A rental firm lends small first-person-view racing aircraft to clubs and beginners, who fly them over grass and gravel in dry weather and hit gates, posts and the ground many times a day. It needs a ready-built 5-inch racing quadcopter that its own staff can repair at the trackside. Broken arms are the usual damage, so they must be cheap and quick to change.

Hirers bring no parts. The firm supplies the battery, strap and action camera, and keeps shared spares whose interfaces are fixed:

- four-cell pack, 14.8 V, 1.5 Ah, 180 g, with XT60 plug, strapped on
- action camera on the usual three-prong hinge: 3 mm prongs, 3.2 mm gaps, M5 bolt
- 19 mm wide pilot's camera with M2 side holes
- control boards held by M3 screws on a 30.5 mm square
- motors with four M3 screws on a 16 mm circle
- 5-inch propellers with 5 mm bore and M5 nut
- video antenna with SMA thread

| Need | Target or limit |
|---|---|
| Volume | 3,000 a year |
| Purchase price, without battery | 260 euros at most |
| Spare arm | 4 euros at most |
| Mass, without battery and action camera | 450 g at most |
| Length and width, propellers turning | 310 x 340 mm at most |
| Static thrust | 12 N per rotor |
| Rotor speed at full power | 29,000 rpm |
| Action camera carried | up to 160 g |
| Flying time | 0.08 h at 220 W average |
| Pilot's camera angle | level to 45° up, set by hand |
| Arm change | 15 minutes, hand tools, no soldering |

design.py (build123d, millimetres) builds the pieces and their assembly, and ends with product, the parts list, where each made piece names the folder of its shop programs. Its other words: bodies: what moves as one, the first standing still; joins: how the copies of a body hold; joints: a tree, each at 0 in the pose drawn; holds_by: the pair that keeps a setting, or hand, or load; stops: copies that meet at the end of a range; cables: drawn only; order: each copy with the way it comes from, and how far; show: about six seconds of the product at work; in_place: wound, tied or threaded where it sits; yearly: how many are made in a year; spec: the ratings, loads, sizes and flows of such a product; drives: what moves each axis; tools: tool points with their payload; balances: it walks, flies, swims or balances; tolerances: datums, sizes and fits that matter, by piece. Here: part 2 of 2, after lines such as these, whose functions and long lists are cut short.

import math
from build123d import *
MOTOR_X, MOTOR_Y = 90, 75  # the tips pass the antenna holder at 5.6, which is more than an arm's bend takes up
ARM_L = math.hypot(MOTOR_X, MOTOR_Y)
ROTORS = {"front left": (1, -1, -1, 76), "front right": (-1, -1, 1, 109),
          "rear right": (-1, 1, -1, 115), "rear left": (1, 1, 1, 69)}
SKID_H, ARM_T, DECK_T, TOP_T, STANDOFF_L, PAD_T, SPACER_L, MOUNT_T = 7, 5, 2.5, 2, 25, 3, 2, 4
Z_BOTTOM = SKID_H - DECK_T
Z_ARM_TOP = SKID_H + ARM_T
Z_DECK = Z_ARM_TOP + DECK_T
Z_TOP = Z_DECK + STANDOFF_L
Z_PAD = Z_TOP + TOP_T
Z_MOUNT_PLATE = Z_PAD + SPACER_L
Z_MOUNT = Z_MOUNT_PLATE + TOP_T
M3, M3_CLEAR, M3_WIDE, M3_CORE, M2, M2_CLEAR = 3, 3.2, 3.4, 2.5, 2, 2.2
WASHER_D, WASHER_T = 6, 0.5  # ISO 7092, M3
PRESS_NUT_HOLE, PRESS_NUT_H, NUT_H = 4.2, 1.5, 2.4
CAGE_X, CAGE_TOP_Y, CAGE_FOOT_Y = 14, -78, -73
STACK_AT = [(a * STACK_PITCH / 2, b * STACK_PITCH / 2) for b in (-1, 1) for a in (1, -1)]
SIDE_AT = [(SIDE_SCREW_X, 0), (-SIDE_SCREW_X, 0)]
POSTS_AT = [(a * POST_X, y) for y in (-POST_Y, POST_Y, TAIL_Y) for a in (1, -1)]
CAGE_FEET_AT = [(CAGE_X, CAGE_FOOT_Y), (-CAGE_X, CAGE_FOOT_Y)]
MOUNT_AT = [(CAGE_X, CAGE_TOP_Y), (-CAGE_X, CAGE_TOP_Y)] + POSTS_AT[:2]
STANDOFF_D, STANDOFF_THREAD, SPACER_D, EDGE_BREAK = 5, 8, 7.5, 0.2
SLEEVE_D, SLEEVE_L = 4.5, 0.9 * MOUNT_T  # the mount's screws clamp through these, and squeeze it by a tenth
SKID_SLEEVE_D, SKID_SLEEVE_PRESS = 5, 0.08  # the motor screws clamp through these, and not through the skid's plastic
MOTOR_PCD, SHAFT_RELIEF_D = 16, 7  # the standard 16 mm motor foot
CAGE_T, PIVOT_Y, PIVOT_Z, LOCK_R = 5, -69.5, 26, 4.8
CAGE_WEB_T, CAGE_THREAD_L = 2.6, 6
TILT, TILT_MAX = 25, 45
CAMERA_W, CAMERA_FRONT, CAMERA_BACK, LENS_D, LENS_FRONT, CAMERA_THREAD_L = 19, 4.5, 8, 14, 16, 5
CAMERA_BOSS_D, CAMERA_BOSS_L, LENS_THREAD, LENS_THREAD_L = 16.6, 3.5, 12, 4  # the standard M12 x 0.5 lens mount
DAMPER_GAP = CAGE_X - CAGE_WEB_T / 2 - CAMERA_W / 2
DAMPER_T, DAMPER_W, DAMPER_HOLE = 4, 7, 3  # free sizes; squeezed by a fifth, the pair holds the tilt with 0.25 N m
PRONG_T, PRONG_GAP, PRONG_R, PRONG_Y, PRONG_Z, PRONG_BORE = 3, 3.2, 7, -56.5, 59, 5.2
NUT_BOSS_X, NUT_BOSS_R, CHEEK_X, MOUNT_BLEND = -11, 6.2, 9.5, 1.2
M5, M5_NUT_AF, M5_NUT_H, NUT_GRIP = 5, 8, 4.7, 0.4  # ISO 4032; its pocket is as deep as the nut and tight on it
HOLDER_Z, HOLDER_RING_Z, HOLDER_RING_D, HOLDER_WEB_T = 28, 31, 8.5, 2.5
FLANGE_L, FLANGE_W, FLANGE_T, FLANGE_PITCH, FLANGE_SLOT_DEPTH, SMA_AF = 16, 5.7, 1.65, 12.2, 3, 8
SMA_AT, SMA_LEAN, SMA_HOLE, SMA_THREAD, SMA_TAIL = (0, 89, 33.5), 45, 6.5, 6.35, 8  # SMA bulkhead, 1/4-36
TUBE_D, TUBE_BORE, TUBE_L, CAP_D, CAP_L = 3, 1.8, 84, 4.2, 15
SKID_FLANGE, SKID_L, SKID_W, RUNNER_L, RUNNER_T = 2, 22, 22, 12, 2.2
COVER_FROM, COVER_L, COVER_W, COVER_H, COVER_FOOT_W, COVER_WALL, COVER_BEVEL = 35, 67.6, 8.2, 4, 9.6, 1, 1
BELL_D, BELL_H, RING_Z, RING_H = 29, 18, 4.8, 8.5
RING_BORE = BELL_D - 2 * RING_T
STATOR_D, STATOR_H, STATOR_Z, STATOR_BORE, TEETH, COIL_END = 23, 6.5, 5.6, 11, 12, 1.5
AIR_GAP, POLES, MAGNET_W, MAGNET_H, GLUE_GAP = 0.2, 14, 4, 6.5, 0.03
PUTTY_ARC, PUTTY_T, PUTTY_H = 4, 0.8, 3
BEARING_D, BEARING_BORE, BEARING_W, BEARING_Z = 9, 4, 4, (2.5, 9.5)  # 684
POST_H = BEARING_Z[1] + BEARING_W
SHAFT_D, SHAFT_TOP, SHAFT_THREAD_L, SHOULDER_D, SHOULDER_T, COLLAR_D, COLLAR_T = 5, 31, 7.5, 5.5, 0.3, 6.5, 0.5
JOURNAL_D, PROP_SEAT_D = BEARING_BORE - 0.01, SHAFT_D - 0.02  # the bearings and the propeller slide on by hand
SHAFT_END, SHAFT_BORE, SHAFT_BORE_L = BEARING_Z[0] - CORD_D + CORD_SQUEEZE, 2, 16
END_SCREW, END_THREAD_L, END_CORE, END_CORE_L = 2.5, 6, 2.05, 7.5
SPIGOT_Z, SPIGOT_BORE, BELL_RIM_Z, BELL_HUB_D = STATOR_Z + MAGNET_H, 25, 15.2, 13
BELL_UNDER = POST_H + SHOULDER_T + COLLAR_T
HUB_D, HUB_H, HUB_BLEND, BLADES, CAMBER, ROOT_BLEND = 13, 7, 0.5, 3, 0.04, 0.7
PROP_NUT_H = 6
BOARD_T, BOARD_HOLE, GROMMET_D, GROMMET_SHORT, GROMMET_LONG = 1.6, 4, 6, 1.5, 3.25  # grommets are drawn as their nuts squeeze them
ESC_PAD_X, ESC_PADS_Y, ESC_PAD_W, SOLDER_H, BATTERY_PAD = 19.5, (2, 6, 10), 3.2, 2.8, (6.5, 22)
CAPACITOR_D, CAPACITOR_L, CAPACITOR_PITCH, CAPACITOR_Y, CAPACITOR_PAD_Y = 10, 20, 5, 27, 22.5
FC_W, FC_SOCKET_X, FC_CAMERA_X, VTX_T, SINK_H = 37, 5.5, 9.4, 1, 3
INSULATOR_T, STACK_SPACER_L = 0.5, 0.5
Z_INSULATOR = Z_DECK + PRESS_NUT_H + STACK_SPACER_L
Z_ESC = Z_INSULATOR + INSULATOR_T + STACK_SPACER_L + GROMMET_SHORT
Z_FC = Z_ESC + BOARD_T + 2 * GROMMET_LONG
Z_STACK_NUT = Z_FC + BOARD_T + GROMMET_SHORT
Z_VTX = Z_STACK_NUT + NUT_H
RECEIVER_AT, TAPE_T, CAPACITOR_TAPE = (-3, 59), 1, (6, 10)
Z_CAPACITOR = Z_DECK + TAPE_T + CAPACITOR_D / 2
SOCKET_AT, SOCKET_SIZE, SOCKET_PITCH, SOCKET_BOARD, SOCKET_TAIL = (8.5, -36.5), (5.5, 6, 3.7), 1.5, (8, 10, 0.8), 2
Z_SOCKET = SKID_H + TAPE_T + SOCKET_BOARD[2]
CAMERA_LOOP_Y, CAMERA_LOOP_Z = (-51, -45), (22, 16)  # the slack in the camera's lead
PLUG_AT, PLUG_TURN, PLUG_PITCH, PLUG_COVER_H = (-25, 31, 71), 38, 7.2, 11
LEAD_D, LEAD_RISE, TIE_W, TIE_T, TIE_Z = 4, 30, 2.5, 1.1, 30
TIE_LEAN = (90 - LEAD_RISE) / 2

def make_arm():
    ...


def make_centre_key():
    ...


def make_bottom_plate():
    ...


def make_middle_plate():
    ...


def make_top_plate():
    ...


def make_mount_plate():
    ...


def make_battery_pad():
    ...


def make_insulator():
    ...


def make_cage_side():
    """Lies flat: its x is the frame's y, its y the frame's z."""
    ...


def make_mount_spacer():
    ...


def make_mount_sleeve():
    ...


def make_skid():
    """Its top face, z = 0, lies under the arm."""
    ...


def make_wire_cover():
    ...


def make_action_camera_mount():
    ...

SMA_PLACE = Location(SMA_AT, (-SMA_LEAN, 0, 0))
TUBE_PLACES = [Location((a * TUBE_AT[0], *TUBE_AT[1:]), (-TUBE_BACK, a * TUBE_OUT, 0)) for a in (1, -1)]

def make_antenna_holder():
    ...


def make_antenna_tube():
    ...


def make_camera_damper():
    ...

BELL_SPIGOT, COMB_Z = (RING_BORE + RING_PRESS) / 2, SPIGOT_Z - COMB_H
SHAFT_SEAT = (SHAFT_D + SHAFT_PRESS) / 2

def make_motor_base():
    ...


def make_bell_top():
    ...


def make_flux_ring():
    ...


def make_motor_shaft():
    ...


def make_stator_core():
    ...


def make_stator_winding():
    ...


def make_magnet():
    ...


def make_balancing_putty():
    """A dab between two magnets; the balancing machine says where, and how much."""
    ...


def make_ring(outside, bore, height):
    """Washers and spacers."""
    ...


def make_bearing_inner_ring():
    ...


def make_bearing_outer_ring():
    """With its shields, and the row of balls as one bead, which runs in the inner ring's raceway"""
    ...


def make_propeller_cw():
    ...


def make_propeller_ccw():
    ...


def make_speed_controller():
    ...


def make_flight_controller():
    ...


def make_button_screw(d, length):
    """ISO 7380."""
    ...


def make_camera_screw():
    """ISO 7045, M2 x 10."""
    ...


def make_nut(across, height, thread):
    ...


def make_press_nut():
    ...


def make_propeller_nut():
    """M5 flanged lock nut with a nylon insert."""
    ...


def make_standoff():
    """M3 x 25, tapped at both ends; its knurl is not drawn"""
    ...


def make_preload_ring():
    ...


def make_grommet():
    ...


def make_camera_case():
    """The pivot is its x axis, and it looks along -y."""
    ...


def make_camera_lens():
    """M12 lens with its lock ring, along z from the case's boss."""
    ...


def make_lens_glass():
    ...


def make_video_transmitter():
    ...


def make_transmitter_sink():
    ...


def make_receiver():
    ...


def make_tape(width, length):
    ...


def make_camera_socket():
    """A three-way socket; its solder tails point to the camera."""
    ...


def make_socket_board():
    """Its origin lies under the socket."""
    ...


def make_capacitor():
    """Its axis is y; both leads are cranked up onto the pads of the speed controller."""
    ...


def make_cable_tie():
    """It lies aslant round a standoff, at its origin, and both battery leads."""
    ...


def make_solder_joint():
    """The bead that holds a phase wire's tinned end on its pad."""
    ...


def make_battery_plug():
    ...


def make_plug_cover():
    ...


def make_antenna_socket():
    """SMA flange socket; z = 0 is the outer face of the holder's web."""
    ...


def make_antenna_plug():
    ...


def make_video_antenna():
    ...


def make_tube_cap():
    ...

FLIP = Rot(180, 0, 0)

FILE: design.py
HEADINGS = [Rot(0, 0, math.degrees(math.atan2(b * MOTOR_Y, a * MOTOR_X))) for a, b, _, _ in ROTORS.values()]
ARMS = [turn * (Pos(0, 0, SKID_H) if a == b else Pos(0, 0, Z_ARM_TOP) * FLIP) for turn, (a, b, _, _) in zip(HEADINGS, ROTORS.values())]
MOTORS = [turn * Pos(ARM_L, 0, Z_ARM_TOP) for turn in HEADINGS]
BELLS = [Pos(a * MOTOR_X, b * MOTOR_Y, Z_ARM_TOP) * Rot(0, 0, angle) for a, b, _, angle in ROTORS.values()]
CAMERA = Location((0, PIVOT_Y, PIVOT_Z), (-TILT, 0, 0))
LENS = CAMERA * Location((0, -CAMERA_FRONT - CAMERA_BOSS_L, 0), (90, 0, 0))
PLUG = Location(PLUG_AT, (0, 0, PLUG_TURN))
TIE = Location((*POSTS_AT[3], TIE_Z), (0, -TIE_LEAN, 0))

if __name__ == "__main__":
    arm, skid, cover = make_arm(), make_skid(), make_wire_cover()
    cage_side, standoff, spacer, sleeve = make_cage_side(), make_standoff(), make_mount_spacer(), make_mount_sleeve()
    base, core, winding, bell, flux_ring, shaft, magnet = (make_motor_base(), make_stator_core(), make_stator_winding(), make_bell_top(),
                                                           make_flux_ring(), make_motor_shaft(), make_magnet())
    outer_ring, inner_ring = make_bearing_outer_ring(), make_bearing_inner_ring()
    washer, shim = make_ring(WASHER_D, M3_CLEAR, WASHER_T), make_ring(WASHER_D, 2.7, WASHER_T)
    propeller_cw, propeller_ccw, propeller_nut = make_propeller_cw(), make_propeller_ccw(), make_propeller_nut()
    screw = {length: make_button_screw(M3, length) for length in (8, 10, 16, 32)}
    side_screw, end_screw, camera_screw = make_button_screw(M3, 12), make_button_screw(END_SCREW, 5), make_camera_screw()
    press_nut, stack_nut, grommet = make_press_nut(), make_nut(5.5, NUT_H, M3), make_grommet()
    damper, tube, cap = make_camera_damper(), make_antenna_tube(), make_tube_cap()
    wave_washer, solder = make_ring(5, M2_CLEAR, WASHER_T), make_solder_joint()
    putty, preload_ring = make_balancing_putty(), make_preload_ring()
    skid_sleeve, stack_spacer = make_ring(SKID_SLEEVE_D, M3_CLEAR, SKID_FLANGE), make_ring(GROMMET_D, M3_CLEAR, STACK_SPACER_L)
    z_heads, z_mount_top, cage_face = Z_BOTTOM - WASHER_T, Z_MOUNT + SLEEVE_L, CAGE_X + CAGE_WEB_T / 2
    damper_backs = [a * (CAMERA_W + DAMPER_GAP) / 2 - DAMPER_T / 2 for a in (1, -1)]
    motor_screw_seats = [hole * Pos(0, 0, -ARM_T - SKID_FLANGE) * FLIP for hole in PolarLocations(MOTOR_PCD / 2, 4, 45)]
    camera_screw_seats = [Location((a * x, y, 0), (0, a * 90, 0))
                          for x, y in ((cage_face + WASHER_T, 0), (cage_face, LOCK_R)) for a in (1, -1)]
    assembly = Compound(children=[
        Pos(0, 0, Z_BOTTOM) * make_bottom_plate(),  # Bottom plate-1
        Pos(0, 0, SKID_H) * make_centre_key(),  # Centre key-1
        *[place * arm for place in ARMS],  # Arm
        Pos(0, 0, Z_ARM_TOP) * make_middle_plate(),  # Middle plate-1
        *[Pos(x, y, Z_DECK) * press_nut for x, y in STACK_AT + SIDE_AT],  # Press nut
        *[Pos(x, y, z_heads) * washer for x, y in STACK_AT + SIDE_AT + POSTS_AT[:4]],  # Washer
        *[Pos(x, y, z_heads) * FLIP * screw[32] for x, y in STACK_AT],  # Stack screw, thread lock
        *[Pos(x, y, z_heads) * FLIP * side_screw for x, y in SIDE_AT],  # Side screw, thread lock
        *[Pos(x, y, z_heads) * FLIP * screw[16] for x, y in POSTS_AT[:4]],  # Long frame screw, thread lock
        *[Pos(x, y, Z_DECK) * standoff for x, y in POSTS_AT],  # Standoff
        *[Pos(x, y, Z_ARM_TOP) * FLIP * screw[8] for x, y in POSTS_AT[4:]],  # Frame screw, thread lock
        *[Pos(x, y, Z_BOTTOM) * FLIP * screw[8] for x, y in CAGE_FEET_AT],  # Frame screw, thread lock
        *[Pos(x, y, Z_PAD) * screw[8] for x, y in POSTS_AT[2:]],  # Frame screw, thread lock
        *[Plane.YZ.offset(x - CAGE_T / 2).location * cage_side for x, _ in CAGE_FEET_AT],  # Cage side
        Pos(0, 0, Z_TOP) * make_top_plate(),  # Top plate-1
        Pos(0, 0, Z_PAD) * make_battery_pad(),  # Battery pad-1
        *[Pos(x, y, Z_PAD) * spacer for x, y in MOUNT_AT],  # Mount spacer
        Pos(0, 0, Z_MOUNT_PLATE) * make_mount_plate(),  # Mount plate-1
        Pos(0, 0, Z_MOUNT) * make_action_camera_mount(),  # Action camera mount-1
        Plane.YZ.offset(NUT_BOSS_X).location * Pos(PRONG_Y, PRONG_Z) * make_nut(M5_NUT_AF, M5_NUT_H, M5),  # Mount nut-1
        *[Pos(x, y, Z_MOUNT) * sleeve for x, y in MOUNT_AT],  # Mount sleeve
        *[Pos(x, y, z_mount_top) * washer for x, y in MOUNT_AT],  # Washer
        *[Pos(x, y, z_mount_top + WASHER_T) * screw[16] for x, y in MOUNT_AT],  # Long frame screw, thread lock
        *[turn * Pos(COVER_FROM, 0, Z_ARM_TOP) * cover for turn in HEADINGS],  # Wire cover
        *[place * Pos(0, 0, -ARM_T) * skid for place in MOTORS],  # Skid
        *[place * seat * Pos(0, 0, -SKID_FLANGE) * skid_sleeve for place in MOTORS for seat in motor_screw_seats],  # Skid sleeve
        *[place * seat * screw[10] for place in MOTORS for seat in motor_screw_seats],  # Motor screw, thread lock
        *[place * base for place in MOTORS],  # Motor base
        *[place * Pos(0, 0, STATOR_Z) * core for place in MOTORS],  # Stator core
        *[place * Pos(0, 0, STATOR_Z) * winding for place in MOTORS],  # Stator winding
        *[place * Pos(0, 0, z) * outer_ring for place in MOTORS for z in BEARING_Z],  # Bearing outer ring
        *[place * Pos(0, 0, z) * inner_ring for place in BELLS for z in BEARING_Z],  # Bearing inner ring
        *[place * shaft for place in BELLS],  # Motor shaft
        *[place * bell for place in BELLS],  # Bell top
        *[place * Pos(0, 0, RING_Z) * flux_ring for place in BELLS],  # Flux ring
        *[place * Rot(0, 0, k * 360 / POLES) * Pos(0, 0, STATOR_Z) * magnet for place in BELLS for k in range(POLES)],  # Rotor magnet
        *[place * Rot(0, 0, 180 / POLES - PUTTY_ARC / 2) * Pos(0, 0, STATOR_Z) * putty for place in BELLS],  # Balancing putty
        *[place * Pos(0, 0, (SHAFT_END + BEARING_Z[0]) / 2) * preload_ring for place in BELLS],  # Preload O-ring
        *[place * Pos(0, 0, SHAFT_END - WASHER_T) * shim for place in BELLS],  # Shaft washer
        *[place * Pos(0, 0, SHAFT_END - WASHER_T) * FLIP * end_screw for place in BELLS],  # Shaft screw, thread lock
        *[place * Pos(0, 0, BELL_H) * propeller_cw for place in BELLS[0::2]],  # Propeller CW
        *[place * Pos(0, 0, BELL_H) * propeller_ccw for place in BELLS[1::2]],  # Propeller CCW
        *[place * Pos(0, 0, BELL_H + HUB_H) * propeller_nut for place in BELLS],  # Propeller nut
        Pos(0, 0, Z_INSULATOR) * make_insulator(),  # Insulator-1
        *[Pos(x, y, Z_INSULATOR + z) * stack_spacer for z in (-STACK_SPACER_L, INSULATOR_T) for x, y in STACK_AT],  # Stack spacer
        *[Pos(x, y, Z_ESC - GROMMET_SHORT) * grommet for x, y in STACK_AT],  # Grommet
        *[Pos(x, y, Z_STACK_NUT) * FLIP * grommet for x, y in STACK_AT],  # Grommet
        Pos(0, 0, Z_ESC) * make_speed_controller(),  # Speed controller-1
        Pos(0, CAPACITOR_Y + CAPACITOR_L - CAPACITOR_TAPE[1] / 2, Z_DECK) * make_tape(*CAPACITOR_TAPE),  # Capacitor tape-1
        Pos(0, CAPACITOR_Y, Z_CAPACITOR) * make_capacitor(),  # Capacitor-1
        TIE * make_cable_tie(),  # Cable tie-1
        *[Pos(a * ESC_PAD_X, b * y, Z_ESC + BOARD_T) * solder for a, b, _, _ in ROTORS.values() for y in ESC_PADS_Y],  # Solder joint
        Pos(0, 0, Z_FC) * make_flight_controller(),  # Flight controller-1
        *[Pos(x, y, z) * stack_nut for z in (Z_STACK_NUT, Z_VTX + VTX_T) for x, y in STACK_AT],  # Stack nut
        Pos(0, 0, Z_VTX) * make_video_transmitter(),  # Video transmitter-1
        Pos(0, 0, Z_VTX + VTX_T) * make_transmitter_sink(),  # Transmitter heat sink-1
        Pos(*RECEIVER_AT, Z_DECK) * make_tape(10, 16),  # Receiver tape-1
        Pos(*RECEIVER_AT, Z_DECK + TAPE_T) * make_receiver(),  # Receiver-1
        Pos(*SOCKET_AT, SKID_H) * Pos(0, -SOCKET_TAIL) * make_tape(6, 7),  # Socket tape-1
        Pos(*SOCKET_AT, SKID_H + TAPE_T) * make_socket_board(),  # Socket board-1
        Pos(*SOCKET_AT, Z_SOCKET) * make_camera_socket(),  # Camera socket-1
        PLUG * make_plug_cover(),  # Plug cover-1
        PLUG * Pos(0, 0, PLUG_COVER_H) * make_battery_plug(),  # Battery plug-1
        CAMERA * make_camera_case(),  # Camera-1
        LENS * make_camera_lens(),  # Camera lens-1
        LENS * Pos(0, 0, LENS_FRONT - CAMERA_FRONT - 5) * make_lens_glass(),  # Lens glass-1
        *[CAMERA * Plane.YZ.offset(x).location * damper for x in damper_backs],  # Camera damper
        *[CAMERA * Location((a * cage_face, 0, 0), (0, a * 90, 0)) * wave_washer for a in (1, -1)],  # Wave washer
        *[CAMERA * seat * camera_screw for seat in camera_screw_seats],  # Camera screw
        make_antenna_holder(),  # Antenna holder-1
        SMA_PLACE * make_antenna_socket(),  # Antenna socket-1
        SMA_PLACE * Rot(0, 0, 30) * make_nut(SMA_AF, 1.8, SMA_THREAD),  # Socket nut-1
        SMA_PLACE * Pos(0, 0, 2.5) * make_antenna_plug(),  # Antenna plug-1
        SMA_PLACE * Pos(0, 0, 11.3) * make_video_antenna(),  # Video antenna-1
        *[place * tube for place in TUBE_PLACES],  # Antenna tube
        *[place * Pos(0, 0, TUBE_L) * cap for place in TUBE_PLACES],  # Tube cap
    ])

CARBON, BLACK_STEEL = {"material": "phenolic laminate", "finish": "#2b2c2f plastic"}, "blackened steel"
STATOR = "brushless motor stator 2306.5, 12 teeth, wound for 2450 rpm/V, 14.8 V 45 A peak"
CAMERA_UNIT = "FPV micro camera 19 mm, 2.1 mm lens, 5 V 0.6 W"
VTX_UNIT = "video transmitter 5.8 GHz 600 mW with heat sink, 7 to 26 V 3 W"
ANTENNA_UNIT = "video antenna 5.8 GHz, circularly polarised, SMA"
SOCKET_UNIT = "in-line connector, 3 ways, 1.5 mm pitch, on a solder board"
PLUG_UNIT = "XT60H battery plug with cover, 60 A, for a 14.8 V 1.5 Ah lithium polymer pack"


def thread(male, d, pitch, start, end):
    return {"male": male, "d": d, "pitch": pitch, "from": list(start), "to": list(end)}


def copies(piece, first, last=None):
    return [f"{piece}-{n}" for n in range(first, (last or first) + 1)]


def of_motor(piece, n, each=1):
    return copies(piece, each * (n - 1) + 1, each * n)


def propeller_of(n):
    return f"Propeller {'CW' if n % 2 else 'CCW'}-{(n + 1) // 2}"


def put(names, way=None, travel=None):
    return {"put": names, "from": list(way), "travel": travel} if way else {"put": names}


def spot(place, *point):
    return [round(v, 2) for v in (place * Pos(*point)).position]


def way(place, *direction):
    return [round(v, 4) for v in (place * Pos(*direction)).position - place.position]


ABOVE, BELOW = (0, 0, 1), (0, 0, -1)
NUMBERED = list(enumerate(ROTORS, 1))


def motor_joins(n):
    return [[f"Stator core-{n}", f"Motor base-{n}", "glue"], [f"Motor shaft-{n}", f"Bell top-{n}", "press"],
            *[[f"Flux ring-{n}", f"Bell top-{n}", how] for how in ("press", "glue")],  # the fit centres it, retaining compound holds it
            *[[ring, f"Motor base-{n}", "glue"] for ring in of_motor("Bearing outer ring", n, 2)],  # retaining compound
            *[[name, f"Flux ring-{n}", "glue"] for name in [*of_motor("Rotor magnet", n, POLES), f"Balancing putty-{n}"]],
            *[[sleeve, f"Skid-{n}", "press"] for sleeve in of_motor("Skid sleeve", n, 4)],
            [f"Wire cover-{n}", f"Arm-{n}", "glue"]]  # adhesive tape; a motor's wires draw out with the cover on


def motor_steps(n):
    lower, upper = zip(of_motor("Bearing outer ring", n, 2), of_motor("Bearing inner ring", n, 2))
    return [{"group": f"bell {n}", "steps": [put([f"Bell top-{n}"]), put([f"Motor shaft-{n}"], BELOW, 25),
                                             put([f"Flux ring-{n}"], BELOW, 15), put(of_motor("Rotor magnet", n, POLES), BELOW, 15),
                                             # each bell is spun on its journal and balanced to ISO 21940 G6.3, 0.035 g mm
                                             put([f"Balancing putty-{n}"], BELOW, 8)]},
            {"group": f"motor {n}", "steps": [put([f"Motor base-{n}"]), put(list(lower), BELOW, 10), put(list(upper), ABOVE, 10),
                                              put([f"Stator core-{n}", f"Stator winding-{n}"], ABOVE, 15), put([f"@bell {n}"], ABOVE, 20),
                                              put([f"Preload O-ring-{n}"], BELOW, 8), put([f"Shaft washer-{n}"], BELOW, 8),
                                              put([f"Shaft screw, thread lock-{n}"], BELOW, 10)]},
            {"group": f"skid {n}", "steps": [put([f"Skid-{n}"]), put(of_motor("Skid sleeve", n, 4), ABOVE, 5)]},
            put([f"@motor {n}"], ABOVE, 20), put([f"@skid {n}"], BELOW, 10), put(of_motor("Motor screw, thread lock", n, 4), BELOW, 20)]


def cable(d, colour, *points):
    """Points are (place, direction), on the frame unless a body comes first."""
    return {"d": d, "finish": f"{colour} rubber",
            "through": [[(p[0] if len(p) == 3 else "frame"), list(p[-2]), list(p[-1])] for p in points]}


def laid(d, *corners):
    """Points for a cable that runs straight between corners (x, y, z), bent to three diameters or to a corner's own radius."""
    places = [Vector(*corner[:3]) for corner in corners]
    runs = [(end - start).normalized() for start, end in zip(places, places[1:])]
    points = [(places[0], runs[0])]
    for corner, place, before, after in zip(corners[1:], places[1:], runs, runs[1:]):
        radius, bend = (*corner, 3 * d)[3], math.radians(before.get_angle(after))
        start, inward = place - before * radius * math.tan(bend / 2), (after - before * math.cos(bend)).normalized()
        count = math.ceil(math.degrees(bend) / 15)
        for turn in (bend * k / count for k in range(count + 1)):
            points.append((start + (before * math.sin(turn) + inward * (1 - math.cos(turn))) * radius,
                           before * math.cos(turn) + inward * math.sin(turn)))
    return [[[round(v, 3) for v in vector] for vector in point] for point in points + [(places[-1], runs[-1])]]


def phase_wire(n, k):
    """Wire k of motor n: out of the base, under the cover, past the board's corner, round the grommet and onto its pad from inside."""
    a, b = list(ROTORS.values())[n - 1][:2]
    d, pitch, centre = 1.8, 1.9, (16.4, 15.5)
    turn, side, radius = HEADINGS[n - 1], a * b * (k - 1) * pitch, 3 * d + k * pitch
    x, y, z, pad_y = centre[0] - radius, centre[1] + radius, Z_ESC_TOP + 2.3, ESC_PADS_Y[2 - k]
    return cable(d, "black", *laid(d, spot(turn, ARM_L - 8.5, side, Z_ARM_TOP + STATOR_Z - COIL_END - d / 2),
                                   spot(turn, ARM_L - 15, side, Z_ARM_TOP + 1), spot(turn, COVER_FROM - 1.5, side, Z_ARM_TOP + 1),
                                   (a * (23 - 1.5 * k), b * y, z), (a * x, b * y, z, radius), (a * x, b * pad_y, z),
                                   (a * (ESC_PAD_X - 1.5), b * pad_y, z), (a * (ESC_PAD_X + 1), b * pad_y, Z_ESC_TOP + d / 2)))


def battery_lead(colour, a, *corners):
    """From its pad on side a, through the tie behind the standoff, and past the top plate's edge to its pole of the plug."""
    return cable(LEAD_D, colour, *laid(LEAD_D, (a * (BATTERY_PAD[0] - 1), BATTERY_PAD[1] - 1, Z_ESC_TOP + LEAD_D / 2), *corners,
                                       *(spot(PLUG, -a * PLUG_PITCH / 2, 0, z) for z in (-3, PLUG_COVER_H))))


def camera_wire(k, colour):
    """From the camera's back to solder tail k of the socket, in an S that gives the slack for the whole tilt."""
    x, tail_x, tail_z = k * SOCKET_PITCH, SOCKET_AT[0] + k * SOCKET_PITCH, Z_SOCKET + 0.5
    front, back = CAMERA_LOOP_Y
    top, middle = CAMERA_LOOP_Z
    return cable(0.9, colour, ("camera", spot(CAMERA, k, CAMERA_BACK, 4), way(CAMERA, 0, 1, 0)),
                 *laid(0.9, (x, front, top + 1), (x, back, top), (x + 2, back, middle), (tail_x - 2, front, middle),
                       (tail_x, front, tail_z), (tail_x, SOCKET_AT[1] - SOCKET_SIZE[1] / 2 - SOCKET_TAIL, tail_z)))


def aerial_wire(place, a):
    x, y, z = RECEIVER_AT[0] + 3 * a, RECEIVER_AT[1] + 9, Z_DECK + 2.6
    return cable(1.1, "grey", *laid(1.1, (x, y, z), (x, y + 4, z), spot(place, 0, 0, -8), spot(place, 0, 0, TUBE_L - 5)))


Z_ESC_TOP, Z_FC_TOP = Z_ESC + BOARD_T, Z_FC + BOARD_T
Z_ESC_PLUG, Z_FC_PLUG, Z_SOCKET_PLUG = Z_ESC_TOP + 1.5, Z_FC_TOP + 1.5, Z_SOCKET + SOCKET_SIZE[2] / 2
CAMERA_WIRES = ((-1, "red"), (0, "black"), (1, "yellow"))
# Rails
#   Battery, 14.8 V (16.8 V full), 180 A at the motors' peak and 76 A at their lasting torque: XT60 plug, two 12 AWG leads, and the pads,
#     capacitor and two 0.2 mOhm shunts (1.6 W each at the peak) of the speed controller.
#     The flight controller reads the shunts, and its firmware limits the current: 180 A for 5 s, then the plug's rated 60 A.
#     At 60 A a pack is empty in 90 s, and the plug warms by 34 K and the leads by 17 K.
#     A racing pack has no fuse or switch: the plug is keyed, both boards have a surge diode, and the pilot sees volts and amps.
#   Battery to the flight controller, 1 A: the eight-wire harness, with four throttle signals, current sense and telemetry.
#   5 V, 2 A, from the flight controller's converter: camera and receiver. 3.3 V, 0.3 A: each board's own regulator.
# Loads
#   Motors 1 to 4, 26 A lasting and 45 A peak each: one bridge of six 1 mOhm transistors each on the speed controller, which cuts the
#     power back when its processors pass 120 C; three 20 AWG phase wires. No brakes or encoders.
#   Camera: 5 V, ground and video, through the in-line socket to the flight controller's front socket.
#   Video transmitter: battery, ground, video and control from the four-way rear socket; coaxial lead to the SMA socket.
#   Receiver: 5 V, ground and a serial pair on a five-way plug, which can't enter the transmitter's socket; two aerial wires in the tubes.
#     Its arming channel and failsafe stop the motors.
# The thin leads end in keyed plugs, which are not drawn
CABLES = [
    *[phase_wire(n, k) for n, _ in NUMBERED for k in range(3)],
    battery_lead("#e81c30", 1, (6, 33, 29.3), (-9.8, 33, 29.3), (-22.3, 33, 36.5), (-23, 29.2, 55)),
    battery_lead("black", -1, (-6, 33.2, 22.5), (-26.3, 33.2, 34.2), (-26.3, 33.5, 55)),
    *[cable(0.8, colour, *laid(0.8, (x - 3.5, -20, Z_ESC_PLUG), (x - 3.5, -24, Z_ESC_PLUG), (x - 3.5, -24, Z_FC_PLUG),
                               (x - 3.5, -FC_W / 2, Z_FC_PLUG)))
      for x, colour in enumerate(("red", "black", "yellow", "blue", "white", "white", "white", "white"))],
    *[camera_wire(x, colour) for x, colour in CAMERA_WIRES],
    *[cable(0.9, colour, *laid(0.9, (SOCKET_AT[0] + x * SOCKET_PITCH, SOCKET_AT[1] + SOCKET_SIZE[1] / 2, Z_SOCKET_PLUG),
                               (6.5 + 1.2 * x, -30.5, Z_SOCKET_PLUG + 0.5), (FC_CAMERA_X + x, -28, Z_FC_PLUG),
                               (FC_CAMERA_X + x, -FC_W / 2, Z_FC_PLUG))) for x, colour in CAMERA_WIRES],
    *[cable(0.9, colour, *laid(0.9, (FC_SOCKET_X + x, FC_W / 2, Z_FC_PLUG), (FC_SOCKET_X + x, FC_W / 2 + 3.5, Z_FC_PLUG),
                               (FC_SOCKET_X + x, FC_W / 2 + 3.5, Z_VTX + 4.5), (FC_SOCKET_X + x, 13, Z_VTX + VTX_T + 0.5)))
      for x, colour in ((-1.5, "red"), (-0.5, "black"), (0.5, "yellow"), (1.5, "green"))],
    *[cable(0.9, colour, *laid(0.9, (x - FC_SOCKET_X, FC_W / 2, Z_FC_PLUG), (x - FC_SOCKET_X, FC_W / 2 + 3, Z_FC_PLUG),
                               (x - FC_SOCKET_X, 30, 34.5), (x - FC_SOCKET_X, 41, 34.5),
                               (x + RECEIVER_AT[0], RECEIVER_AT[1] - 6, Z_DECK + 4.2)))
      for x, colour in ((-2, "orange"), (-1, "brown"), (1, "white"), (2, "blue"))],
    cable(1.4, "black", *laid(1.4, (0, 15, Z_VTX + VTX_T + 0.8), (0, 36, 36), (0, 74, 20.5), spot(SMA_PLACE, 0, 0, -SMA_TAIL - 4),
                              spot(SMA_PLACE, 0, 0, -SMA_TAIL))),
    *[aerial_wire(place, a) for place, a in zip(TUBE_PLACES, (1, -1))],
]

product = {
    "name": "5-inch FPV racing quadcopter",
    "yearly": 3000,
    "pieces": {
        "Bottom plate": {"folder": "bottom_plate", **CARBON},
        "Centre key": {"folder": "centre_key", **CARBON},
        "Arm": {"folder": "arm", **CARBON},
        "Middle plate": {"folder": "middle_plate", **CARBON},
        "Top plate": {"folder": "top_plate", **CARBON},
        "Mount plate": {"folder": "mount_plate", **CARBON},
        "Cage side": {"folder": "cage_side", "material": "aluminium 7075-T6", "finish": "#3c3d40 anodised aluminium"},
        "Mount spacer": {"folder": "mount_spacer", "material": "aluminium 6061-T6", "finish": "#c01825 anodised aluminium"},
        "Mount sleeve": {"folder": "mount_sleeve", "material": "aluminium 6061-T6", "finish": "aluminium"},
        "Battery pad": {"folder": "battery_pad", "material": "foam", "finish": "#55565c rubber"},
        "Insulator": {"folder": "insulator", "material": "PET", "finish": "clear"},
        "Action camera mount": {"folder": "action_camera_mount", "material": "TPU", "finish": "#f01e1e plastic"},  # 95 Shore A
        "Antenna holder": {"folder": "antenna_holder", "material": "TPU", "finish": "#f01e1e plastic"},  # 95 Shore A
        "Antenna tube": {"folder": "antenna_tube", "material": "PA6", "finish": "black plastic"},
        "Wire cover": {"folder": "wire_cover", "material": "PC", "finish": "#303134 plastic"},
        "Skid": {"folder": "skid", "material": "PA6", "finish": "#38363a plastic"},
        "Camera damper": {"folder": "camera_damper", "material": "silicone", "finish": "black rubber"},
        "Motor base": {"folder": "motor_base", "material": "aluminium 7075-T6", "finish": "#1e1e20 anodised aluminium"},
        "Bell top": {"folder": "bell_top", "material": "aluminium 7075-T6", "finish": "#e09a2c anodised aluminium"},
        "Flux ring": {"folder": "flux_ring", "material": "mild steel S235", "finish": "#6c6c6c nickel"},
        "Motor shaft": {"folder": "motor_shaft", "material": "stainless steel 420", "finish": "stainless steel"},
        "Propeller CW": {"folder": "propeller_cw", "material": "PC", "finish": "#ff2a3c plastic"},
        "Propeller CCW": {"folder": "propeller_ccw", "material": "PC", "finish": "#ff2a3c plastic"},
        "Speed controller": {"folder": "speed_controller", "material": "FR4", "finish": "black plastic"},
        "Flight controller": {"folder": "flight_controller", "material": "FR4", "finish": "black plastic"},
        "Stator core": {"bought": STATOR, "material": "electrical steel M270-35A", "finish": "#4a5a4c paint", "grams": 9.7},
        "Stator winding": {"bought": STATOR, "material": "copper", "finish": "copper", "grams": 4.4},
        "Rotor magnet": {"bought": "neodymium arc magnet N52H, 6.5 x 4 x 1.6", "finish": "nickel", "grams": 0.31},
        "Balancing putty": {"bought": "two-part epoxy balancing putty", "finish": "#2a62c8 plastic", "grams": 0.005},
        "Preload O-ring": {"bought": "ORING 4x1"},
        "Bearing outer ring": {"bought": "BEARING 684"},
        "Bearing inner ring": {"bought": "BEARING 684"},
        "Shaft washer": {"bought": "brass shim washer 2.7 x 6 x 0.5", "material": "brass C260", "finish": "brass", "grams": 0.1},
        "Shaft screw, thread lock": {"bought": "ISO7380 M2.5x5"},
        "Propeller nut": {"bought": "M5 flanged lock nut with nylon insert, aluminium", "material": "aluminium 7075-T6",
                          "finish": "#1e1e20 anodised aluminium", "grams": 0.7,
                          "threads": [thread(False, SHAFT_D, 0.8, (0, 0, 0), (0, 0, PROP_NUT_H))]},
        "Standoff": {"bought": "knurled standoff M3 x 25, 5 round, aluminium", "material": "aluminium 6061-T6",
                     "finish": "#1e1e20 anodised aluminium", "grams": 0.9,
                     "threads": [thread(False, M3, 0.5, (0, 0, end), (0, 0, abs(end - STANDOFF_THREAD))) for end in (0, STANDOFF_L)]},
        "Skid sleeve": {"bought": "aluminium spacer M3, 3.2 x 5 x 2", "material": "aluminium 6061-T6", "finish": "aluminium",
                        "grams": 0.06},
        "Stack spacer": {"bought": "nylon spacer M3, 3.2 x 6 x 0.5", "material": "PA6", "finish": "white plastic", "grams": 0.01},
        "Mount nut": {"bought": "ISO4032 M5"},
        "Press nut": {"bought": "CLINCH M3"},  # laminate takes the kind with a knurled shank, of the same sizes
        "Washer": {"bought": "ISO 7092 washer M3, 3.2 x 6 x 0.5", "material": "stainless steel 304", "finish": BLACK_STEEL, "grams": 0.08},
        "Stack screw, thread lock": {"bought": "ISO7380 M3x32"},
        "Side screw, thread lock": {"bought": "ISO7380 M3x12"},
        "Long frame screw, thread lock": {"bought": "ISO7380 M3x16"},
        "Frame screw, thread lock": {"bought": "ISO7380 M3x8"},
        "Motor screw, thread lock": {"bought": "ISO7380 M3x10", "finish": BLACK_STEEL},
        "Camera screw": {"bought": "ISO7045 M2x10", "finish": BLACK_STEEL},
        "Wave washer": {"bought": "DIN137 M2"},
        "Stack nut": {"bought": "nylon nut M3", "material": "PA6", "finish": "black plastic", "grams": 0.05,
                      "threads": [thread(False, M3, 0.5, (0, 0, 0), (0, 0, NUT_H))]},
        "Grommet": {"bought": "silicone stack grommet M3, for a 4 mm hole", "material": "silicone",
                    "finish": "#e8222c rubber", "grams": 0.15},
        "Capacitor": {"bought": "electrolytic capacitor 1000 uF 35 V, low ESR, 10 x 20", "finish": "black plastic", "grams": 2.6},
        # the beads on the phase pads; the other solder joints are not drawn
        "Solder joint": {"bought": "solder SAC305", "finish": "#d8d8d4 nickel", "grams": 0.1},
        "Video transmitter": {"bought": VTX_UNIT, "material": "FR4", "finish": "#d8d2c0 plastic", "grams": 4},
        "Transmitter heat sink": {"bought": VTX_UNIT, "material": "aluminium 6061-T6", "finish": "#c8201e anodised aluminium", "grams": 4},
        "Receiver": {"bought": "radio receiver 2.4 GHz in a sleeve, two wire antennas, 5 V 0.3 W", "finish": "black plastic", "grams": 1.6},
        "Receiver tape": {"bought": "double-sided foam tape 10 x 16 x 1", "material": "foam", "finish": "black rubber", "grams": 0.1},
        "Capacitor tape": {"bought": "double-sided foam tape 6 x 10 x 1", "material": "foam", "finish": "black rubber", "grams": 0.04},
        "Cable tie": {"bought": "nylon cable tie 2.5 x 100, cut short", "material": "PA6", "finish": "black plastic", "grams": 0.15},
        "Socket tape": {"bought": "double-sided foam tape 6 x 7 x 1", "material": "foam", "finish": "black rubber", "grams": 0.03},
        "Camera socket": {"bought": SOCKET_UNIT, "material": "PA6", "finish": "white plastic", "grams": 0.2},
        "Socket board": {"bought": SOCKET_UNIT, "material": "FR4", "finish": "black plastic", "grams": 0.1},
        "Battery plug": {"bought": PLUG_UNIT, "material": "PA6", "finish": "#fcc828 plastic", "grams": 3.4},
        "Plug cover": {"bought": PLUG_UNIT, "material": "PA6", "finish": "#6a696e plastic", "grams": 0.8},

        "Camera": {"bought": CAMERA_UNIT, "material": "ABS", "finish": "#12288c plastic", "grams": 4.5,
                   "threads": [thread(False, M2, 0.4, (a * CAMERA_W / 2, y, 0), (a * (CAMERA_W / 2 - CAMERA_THREAD_L), y, 0))
                               for a in (1, -1) for y in (0, LOCK_R)]
                   + [thread(False, LENS_THREAD, 0.5, (0, -CAMERA_FRONT - CAMERA_BOSS_L, 0),
                             (0, LENS_THREAD_L + 1 - CAMERA_FRONT - CAMERA_BOSS_L, 0))]},
        "Camera lens": {"bought": CAMERA_UNIT, "finish": "black plastic", "grams": 3,
                        "threads": [thread(True, LENS_THREAD, 0.5, (0, 0, 0), (0, 0, -LENS_THREAD_L))]},
        "Lens glass": {"bought": CAMERA_UNIT, "material": "glass", "finish": "#14141c plastic", "grams": 0.2},
        "Antenna socket": {"bought": "SMA socket with two-hole flange and long thread, on a coaxial lead", "material": "brass C360",
                           "finish": "gold", "grams": 2.5,
                           "threads": [thread(True, SMA_THREAD, 0.706, (0, 0, -HOLDER_WEB_T), (0, 0, 7))]},
        "Socket nut": {"bought": "SMA nut 1/4-36", "material": "brass C360", "finish": "gold", "grams": 0.35,
                       "threads": [thread(False, SMA_THREAD, 0.706, (0, 0, 0), (0, 0, 1.8))]},
        "Antenna plug": {"bought": ANTENNA_UNIT, "material": "brass C360", "finish": "gold", "grams": 2.3,
                         "threads": [thread(False, SMA_THREAD, 0.706, (0, 0, 0), (0, 0, 4.5))]},
        "Video antenna": {"bought": ANTENNA_UNIT, "finish": "black plastic", "grams": 4.5},
        "Tube cap": {"bought": "vinyl end cap for a 3 mm tube", "material": "rubber", "finish": "black plastic", "grams": 0.15},
    },
    "bodies": {
        "frame": ["Bottom plate-1"],
        **{f"{name} rotor": [f"Bell top-{n}", f"Motor shaft-{n}", f"Flux ring-{n}", *of_motor("Rotor magnet", n, POLES),
                             f"Balancing putty-{n}", *of_motor("Bearing inner ring", n, 2), f"Preload O-ring-{n}",
                             f"Shaft washer-{n}", f"Shaft screw, thread lock-{n}", propeller_of(n), f"Propeller nut-{n}"]
           for n, name in NUMBERED},
        "camera": ["Camera-1", "Camera lens-1", "Lens glass-1", *copies("Camera damper", 1, 2), *copies("Wave washer", 1, 2),
                   *copies("Camera screw", 1, 4)],
    },
    "joins": [
        *[join for n, _ in NUMBERED for join in motor_joins(n)],
        *[[nut, "Middle plate-1", "press"] for nut in copies("Press nut", 1, 6)],
        *[[grommet, "Speed controller-1", "snap"] for grommet in copies("Grommet", 1, 4)],
        *[[grommet, "Flight controller-1", "snap"] for grommet in copies("Grommet", 5, 8)],
        *[[name, "Speed controller-1", "solder"] for name in ["Capacitor-1", *copies("Solder joint", 1, 12)]],
        ["Capacitor tape-1", "Middle plate-1", "glue"], ["Capacitor-1", "Capacitor tape-1", "glue"],
        ["Cable tie-1", "Standoff-4", "tie"],  # a closed loop, held by its own pawl
        ["Lens glass-1", "Camera lens-1", "glue"], ["Mount nut-1", "Action camera mount-1", "press"],
        ["Battery pad-1", "Top plate-1", "glue"],
        ["Receiver tape-1", "Middle plate-1", "glue"], ["Receiver-1", "Receiver tape-1", "glue"],
        ["Socket tape-1", "Bottom plate-1", "glue"], ["Socket board-1", "Socket tape-1", "glue"],
        *[["Antenna holder-1", post, "press"] for post in copies("Standoff", 5, 6)],
        *[[f"Antenna tube-{n}", "Antenna holder-1", "press"] for n in (1, 2)],
        *[[f"Tube cap-{n}", f"Antenna tube-{n}", "press"] for n in (1, 2)],
    ],
    "joints": [
        *[{"name": f"{name} rotor", "type": "hinge", "on": "frame", "moves": f"{name} rotor",
           "at": [a * MOTOR_X, b * MOTOR_Y, Z_ARM_TOP + BEARING_Z[1]], "axis": [0, 0, 1]}
          for name, (a, b, _, _) in ROTORS.items()],
        {"name": "camera tilt", "type": "hinge", "on": "frame", "moves": "camera", "at": [0, PIVOT_Y, PIVOT_Z], "axis": [-1, 0, 0],
         "range": [-TILT, TILT_MAX - TILT], "holds_by": ["Camera damper-1", "Cage side-1"]},
    ],
    "stops": [{"joint": "camera tilt", "at": end, "between": ["Camera screw-3", "Cage side-1"]} for end in (-TILT, TILT_MAX - TILT)],
    # 0.0039 N m/A at 26 A lasting and 45 A peak; 29,000 rpm
    "drives": [{"joint": f"{name} rotor", "by": [f"Stator core-{n}", f"Flux ring-{n}"], "rated": 0.1, "peak": 0.17, "speed": 174000}
               for n, name in NUMBERED],
    "tools": [{"on": "Action camera mount-1", "at": [0, PRONG_Y, PRONG_Z], "payload_kg": 0.16}],
    "balances": True,  # it flies
    "cables": CABLES,
    "order": [
        put(["Bottom plate-1"]), put(["Centre key-1"], ABOVE, 10), *[put([f"Arm-{n}"], ABOVE, 10) for n, _ in NUMBERED],
        {"group": "deck", "steps": [put(["Middle plate-1"]), put(copies("Press nut", 1, 6), ABOVE, 5)]}, put(["@deck"], ABOVE, 10),
        put(copies("Washer", 1, 10), BELOW, 5), put(copies("Side screw, thread lock", 1, 2), BELOW, 15),
        put(copies("Stack screw, thread lock", 1, 4), BELOW, 40),
        put(copies("Standoff", 1, 6), ABOVE, 30), put(copies("Long frame screw, thread lock", 1, 4), BELOW, 20),
        put(copies("Frame screw, thread lock", 1, 2), BELOW, 20),
        *[step for n, _ in NUMBERED for step in motor_steps(n)],
        put(copies("Stack spacer", 1, 4), ABOVE, 25), put(["Insulator-1", "Capacitor tape-1"], ABOVE, 30),
        put(copies("Stack spacer", 5, 8), ABOVE, 25),
        {"group": "speed controller", "steps": [put(["Speed controller-1"]), put(copies("Grommet", 1, 4), ABOVE, 10),
                                                put(["Capacitor-1"], ABOVE, 10)]},
        put(["@speed controller"], ABOVE, 30), put(copies("Solder joint", 1, 12), ABOVE, 5), put(copies("Wire cover", 1, 4), ABOVE, 10),
        {"group": "flight controller", "steps": [put(["Flight controller-1"]), put(copies("Grommet", 5, 8), BELOW, 10)]},
        put(["@flight controller"], ABOVE, 20), put(copies("Stack nut", 1, 4), ABOVE, 12),
        put(["Video transmitter-1", "Transmitter heat sink-1"], ABOVE, 10), put(copies("Stack nut", 5, 8), ABOVE, 8),
        put(["Receiver tape-1", "Socket tape-1"], ABOVE, 35), put(["Receiver-1"], ABOVE, 35),
        put(["Socket board-1", "Camera socket-1"], ABOVE, 35),
        put(["Plug cover-1", "Battery plug-1"], ABOVE, 10), {"put": ["Cable tie-1"], "in_place": "tied"},
        {"group": "cage", "steps": [put(["Camera-1", "Camera lens-1", "Lens glass-1"]),
                                    *[step for n, a in ((1, 1), (2, -1))
                                      for step in (put([f"Camera damper-{n}"], (a, 0, 0), 5), put([f"Cage side-{n}"], (a, 0, 0), 8),
                                                   put([f"Wave washer-{n}"], (a, 0, 0), 5),
                                                   put([f"Camera screw-{n}", f"Camera screw-{n + 2}"], (a, 0, 0), 12))]]},
        put(["@cage"], ABOVE, 35), put(copies("Frame screw, thread lock", 3, 4), BELOW, 12),
        {"group": "tail", "steps": [put(["Antenna holder-1"]), put(["Antenna socket-1"], way(SMA_PLACE, 0, 0, -1), 20),
                                    put(["Socket nut-1"], way(SMA_PLACE, 0, 0, 1), 12)]},
        put(["@tail"], ABOVE, 20),
        put(["Top plate-1"], ABOVE, 10), put(copies("Frame screw, thread lock", 5, 8), ABOVE, 12), put(["Battery pad-1"], ABOVE, 10),
        put(copies("Mount spacer", 1, 4), ABOVE, 5), put(["Mount plate-1"], ABOVE, 5),
        {"group": "mount", "steps": [put(["Action camera mount-1"]), put(["Mount nut-1"], (-1, 0, 0), 8)]}, put(["@mount"], ABOVE, 5),
        put(copies("Mount sleeve", 1, 4), ABOVE, 6), put(copies("Washer", 11, 14), ABOVE, 5),
        put(copies("Long frame screw, thread lock", 5, 8), ABOVE, 20),
        put(["Antenna plug-1", "Video antenna-1"], way(SMA_PLACE, 0, 0, 1), 12),
        *[put([f"{piece}-{n}"], way(place, 0, 0, 1), 20)
          for n, place in enumerate(TUBE_PLACES, 1) for piece in ("Antenna tube", "Tube cap")],
        put([propeller_of(n) for n, _ in NUMBERED], ABOVE, 20), put(copies("Propeller nut", 1, 4), ABOVE, 10),
    ],
    "show": [
        {"move": {"camera tilt": TILT_MAX - TILT}, "seconds": 0.8},
        *[{"move": {f"{name} rotor": sense * 360 * turns[n] for n, (name, (_, _, sense, _)) in enumerate(ROTORS.items())},
           "seconds": seconds, "steady": True}
          for turns, seconds in (((1, 1, 1, 1), 1), ((5, 5, 5, 5), 1.5), ((9, 7, 7, 9), 1.2), ((11, 9, 11, 13), 1.2))],
        {"move": {"camera tilt": -TILT / 2}, "seconds": 0.6},
    ],
    "tolerances": {
        "Motor shaft": {"general": "ISO 2768-mK", "datums": [[SHOULDER_D / 2 - 0.2, 0, POST_H], [JOURNAL_D / 2, 0, BEARING_Z[1]]],
                        "features": [{"at": [JOURNAL_D / 2, 0, BEARING_Z[1]], "size": "h5", "ra": 0.4},
                                     {"at": [SHAFT_SEAT, 0, BELL_UNDER + 1], "size": "h6", "position": 0.01},
                                     {"at": [PROP_SEAT_D / 2, 0, BELL_H + 2], "size": "h6", "position": 0.01},
                                     {"at": [END_SCREW / 2 + 0.2, 0, SHAFT_END], "place": 0.03}]},
        "Bell top": {"general": "ISO 2768-mK", "datums": [[SHAFT_D, 0, BELL_H], [SHAFT_D / 2, 0, BELL_H - 1]],
                     "features": [{"at": [SHAFT_D / 2, 0, BELL_H - 1], "size": "H7"},
                                  {"at": [BELL_SPIGOT, 0, SPIGOT_Z + 0.5], "size": [0, 0.015], "position": 0.02}]},
        "Flux ring": {"general": "ISO 2768-mK", "datums": [[(RING_BORE + BELL_D) / 4, 0, RING_H], [RING_BORE / 2, 0, RING_H / 2]],
                      "features": [{"at": [RING_BORE / 2, 0, RING_H / 2], "size": [0, 0.015]},
                                   {"at": [BELL_D / 2, 0, RING_H / 2], "size": "h9", "position": 0.02}]},
        **{f"Propeller {hand}": {"datums": [[SHAFT_D, 0, 0], [SHAFT_D / 2, 0, HUB_H / 2]],
                                 "features": [{"at": [SHAFT_D / 2, 0, HUB_H / 2], "size": "H8"}]} for hand in ("CW", "CCW")},
    },
    "spec": {
        "grams": 346,
        "volts": 14.8, "watts": 220, "run_hours": 0.08, "rpm": 29000, "use": "outdoor",
        "mates": [["Speed controller-1", "holes 30.5"], ["Flight controller-1", "holes 30.5"], ["Motor base-1", "PCD 16"]],
        "loads": [{"on": f"Motor base-{n}", "newtons": 12, "way": [0, 0, 1]} for n, _ in NUMBERED],
    },
}
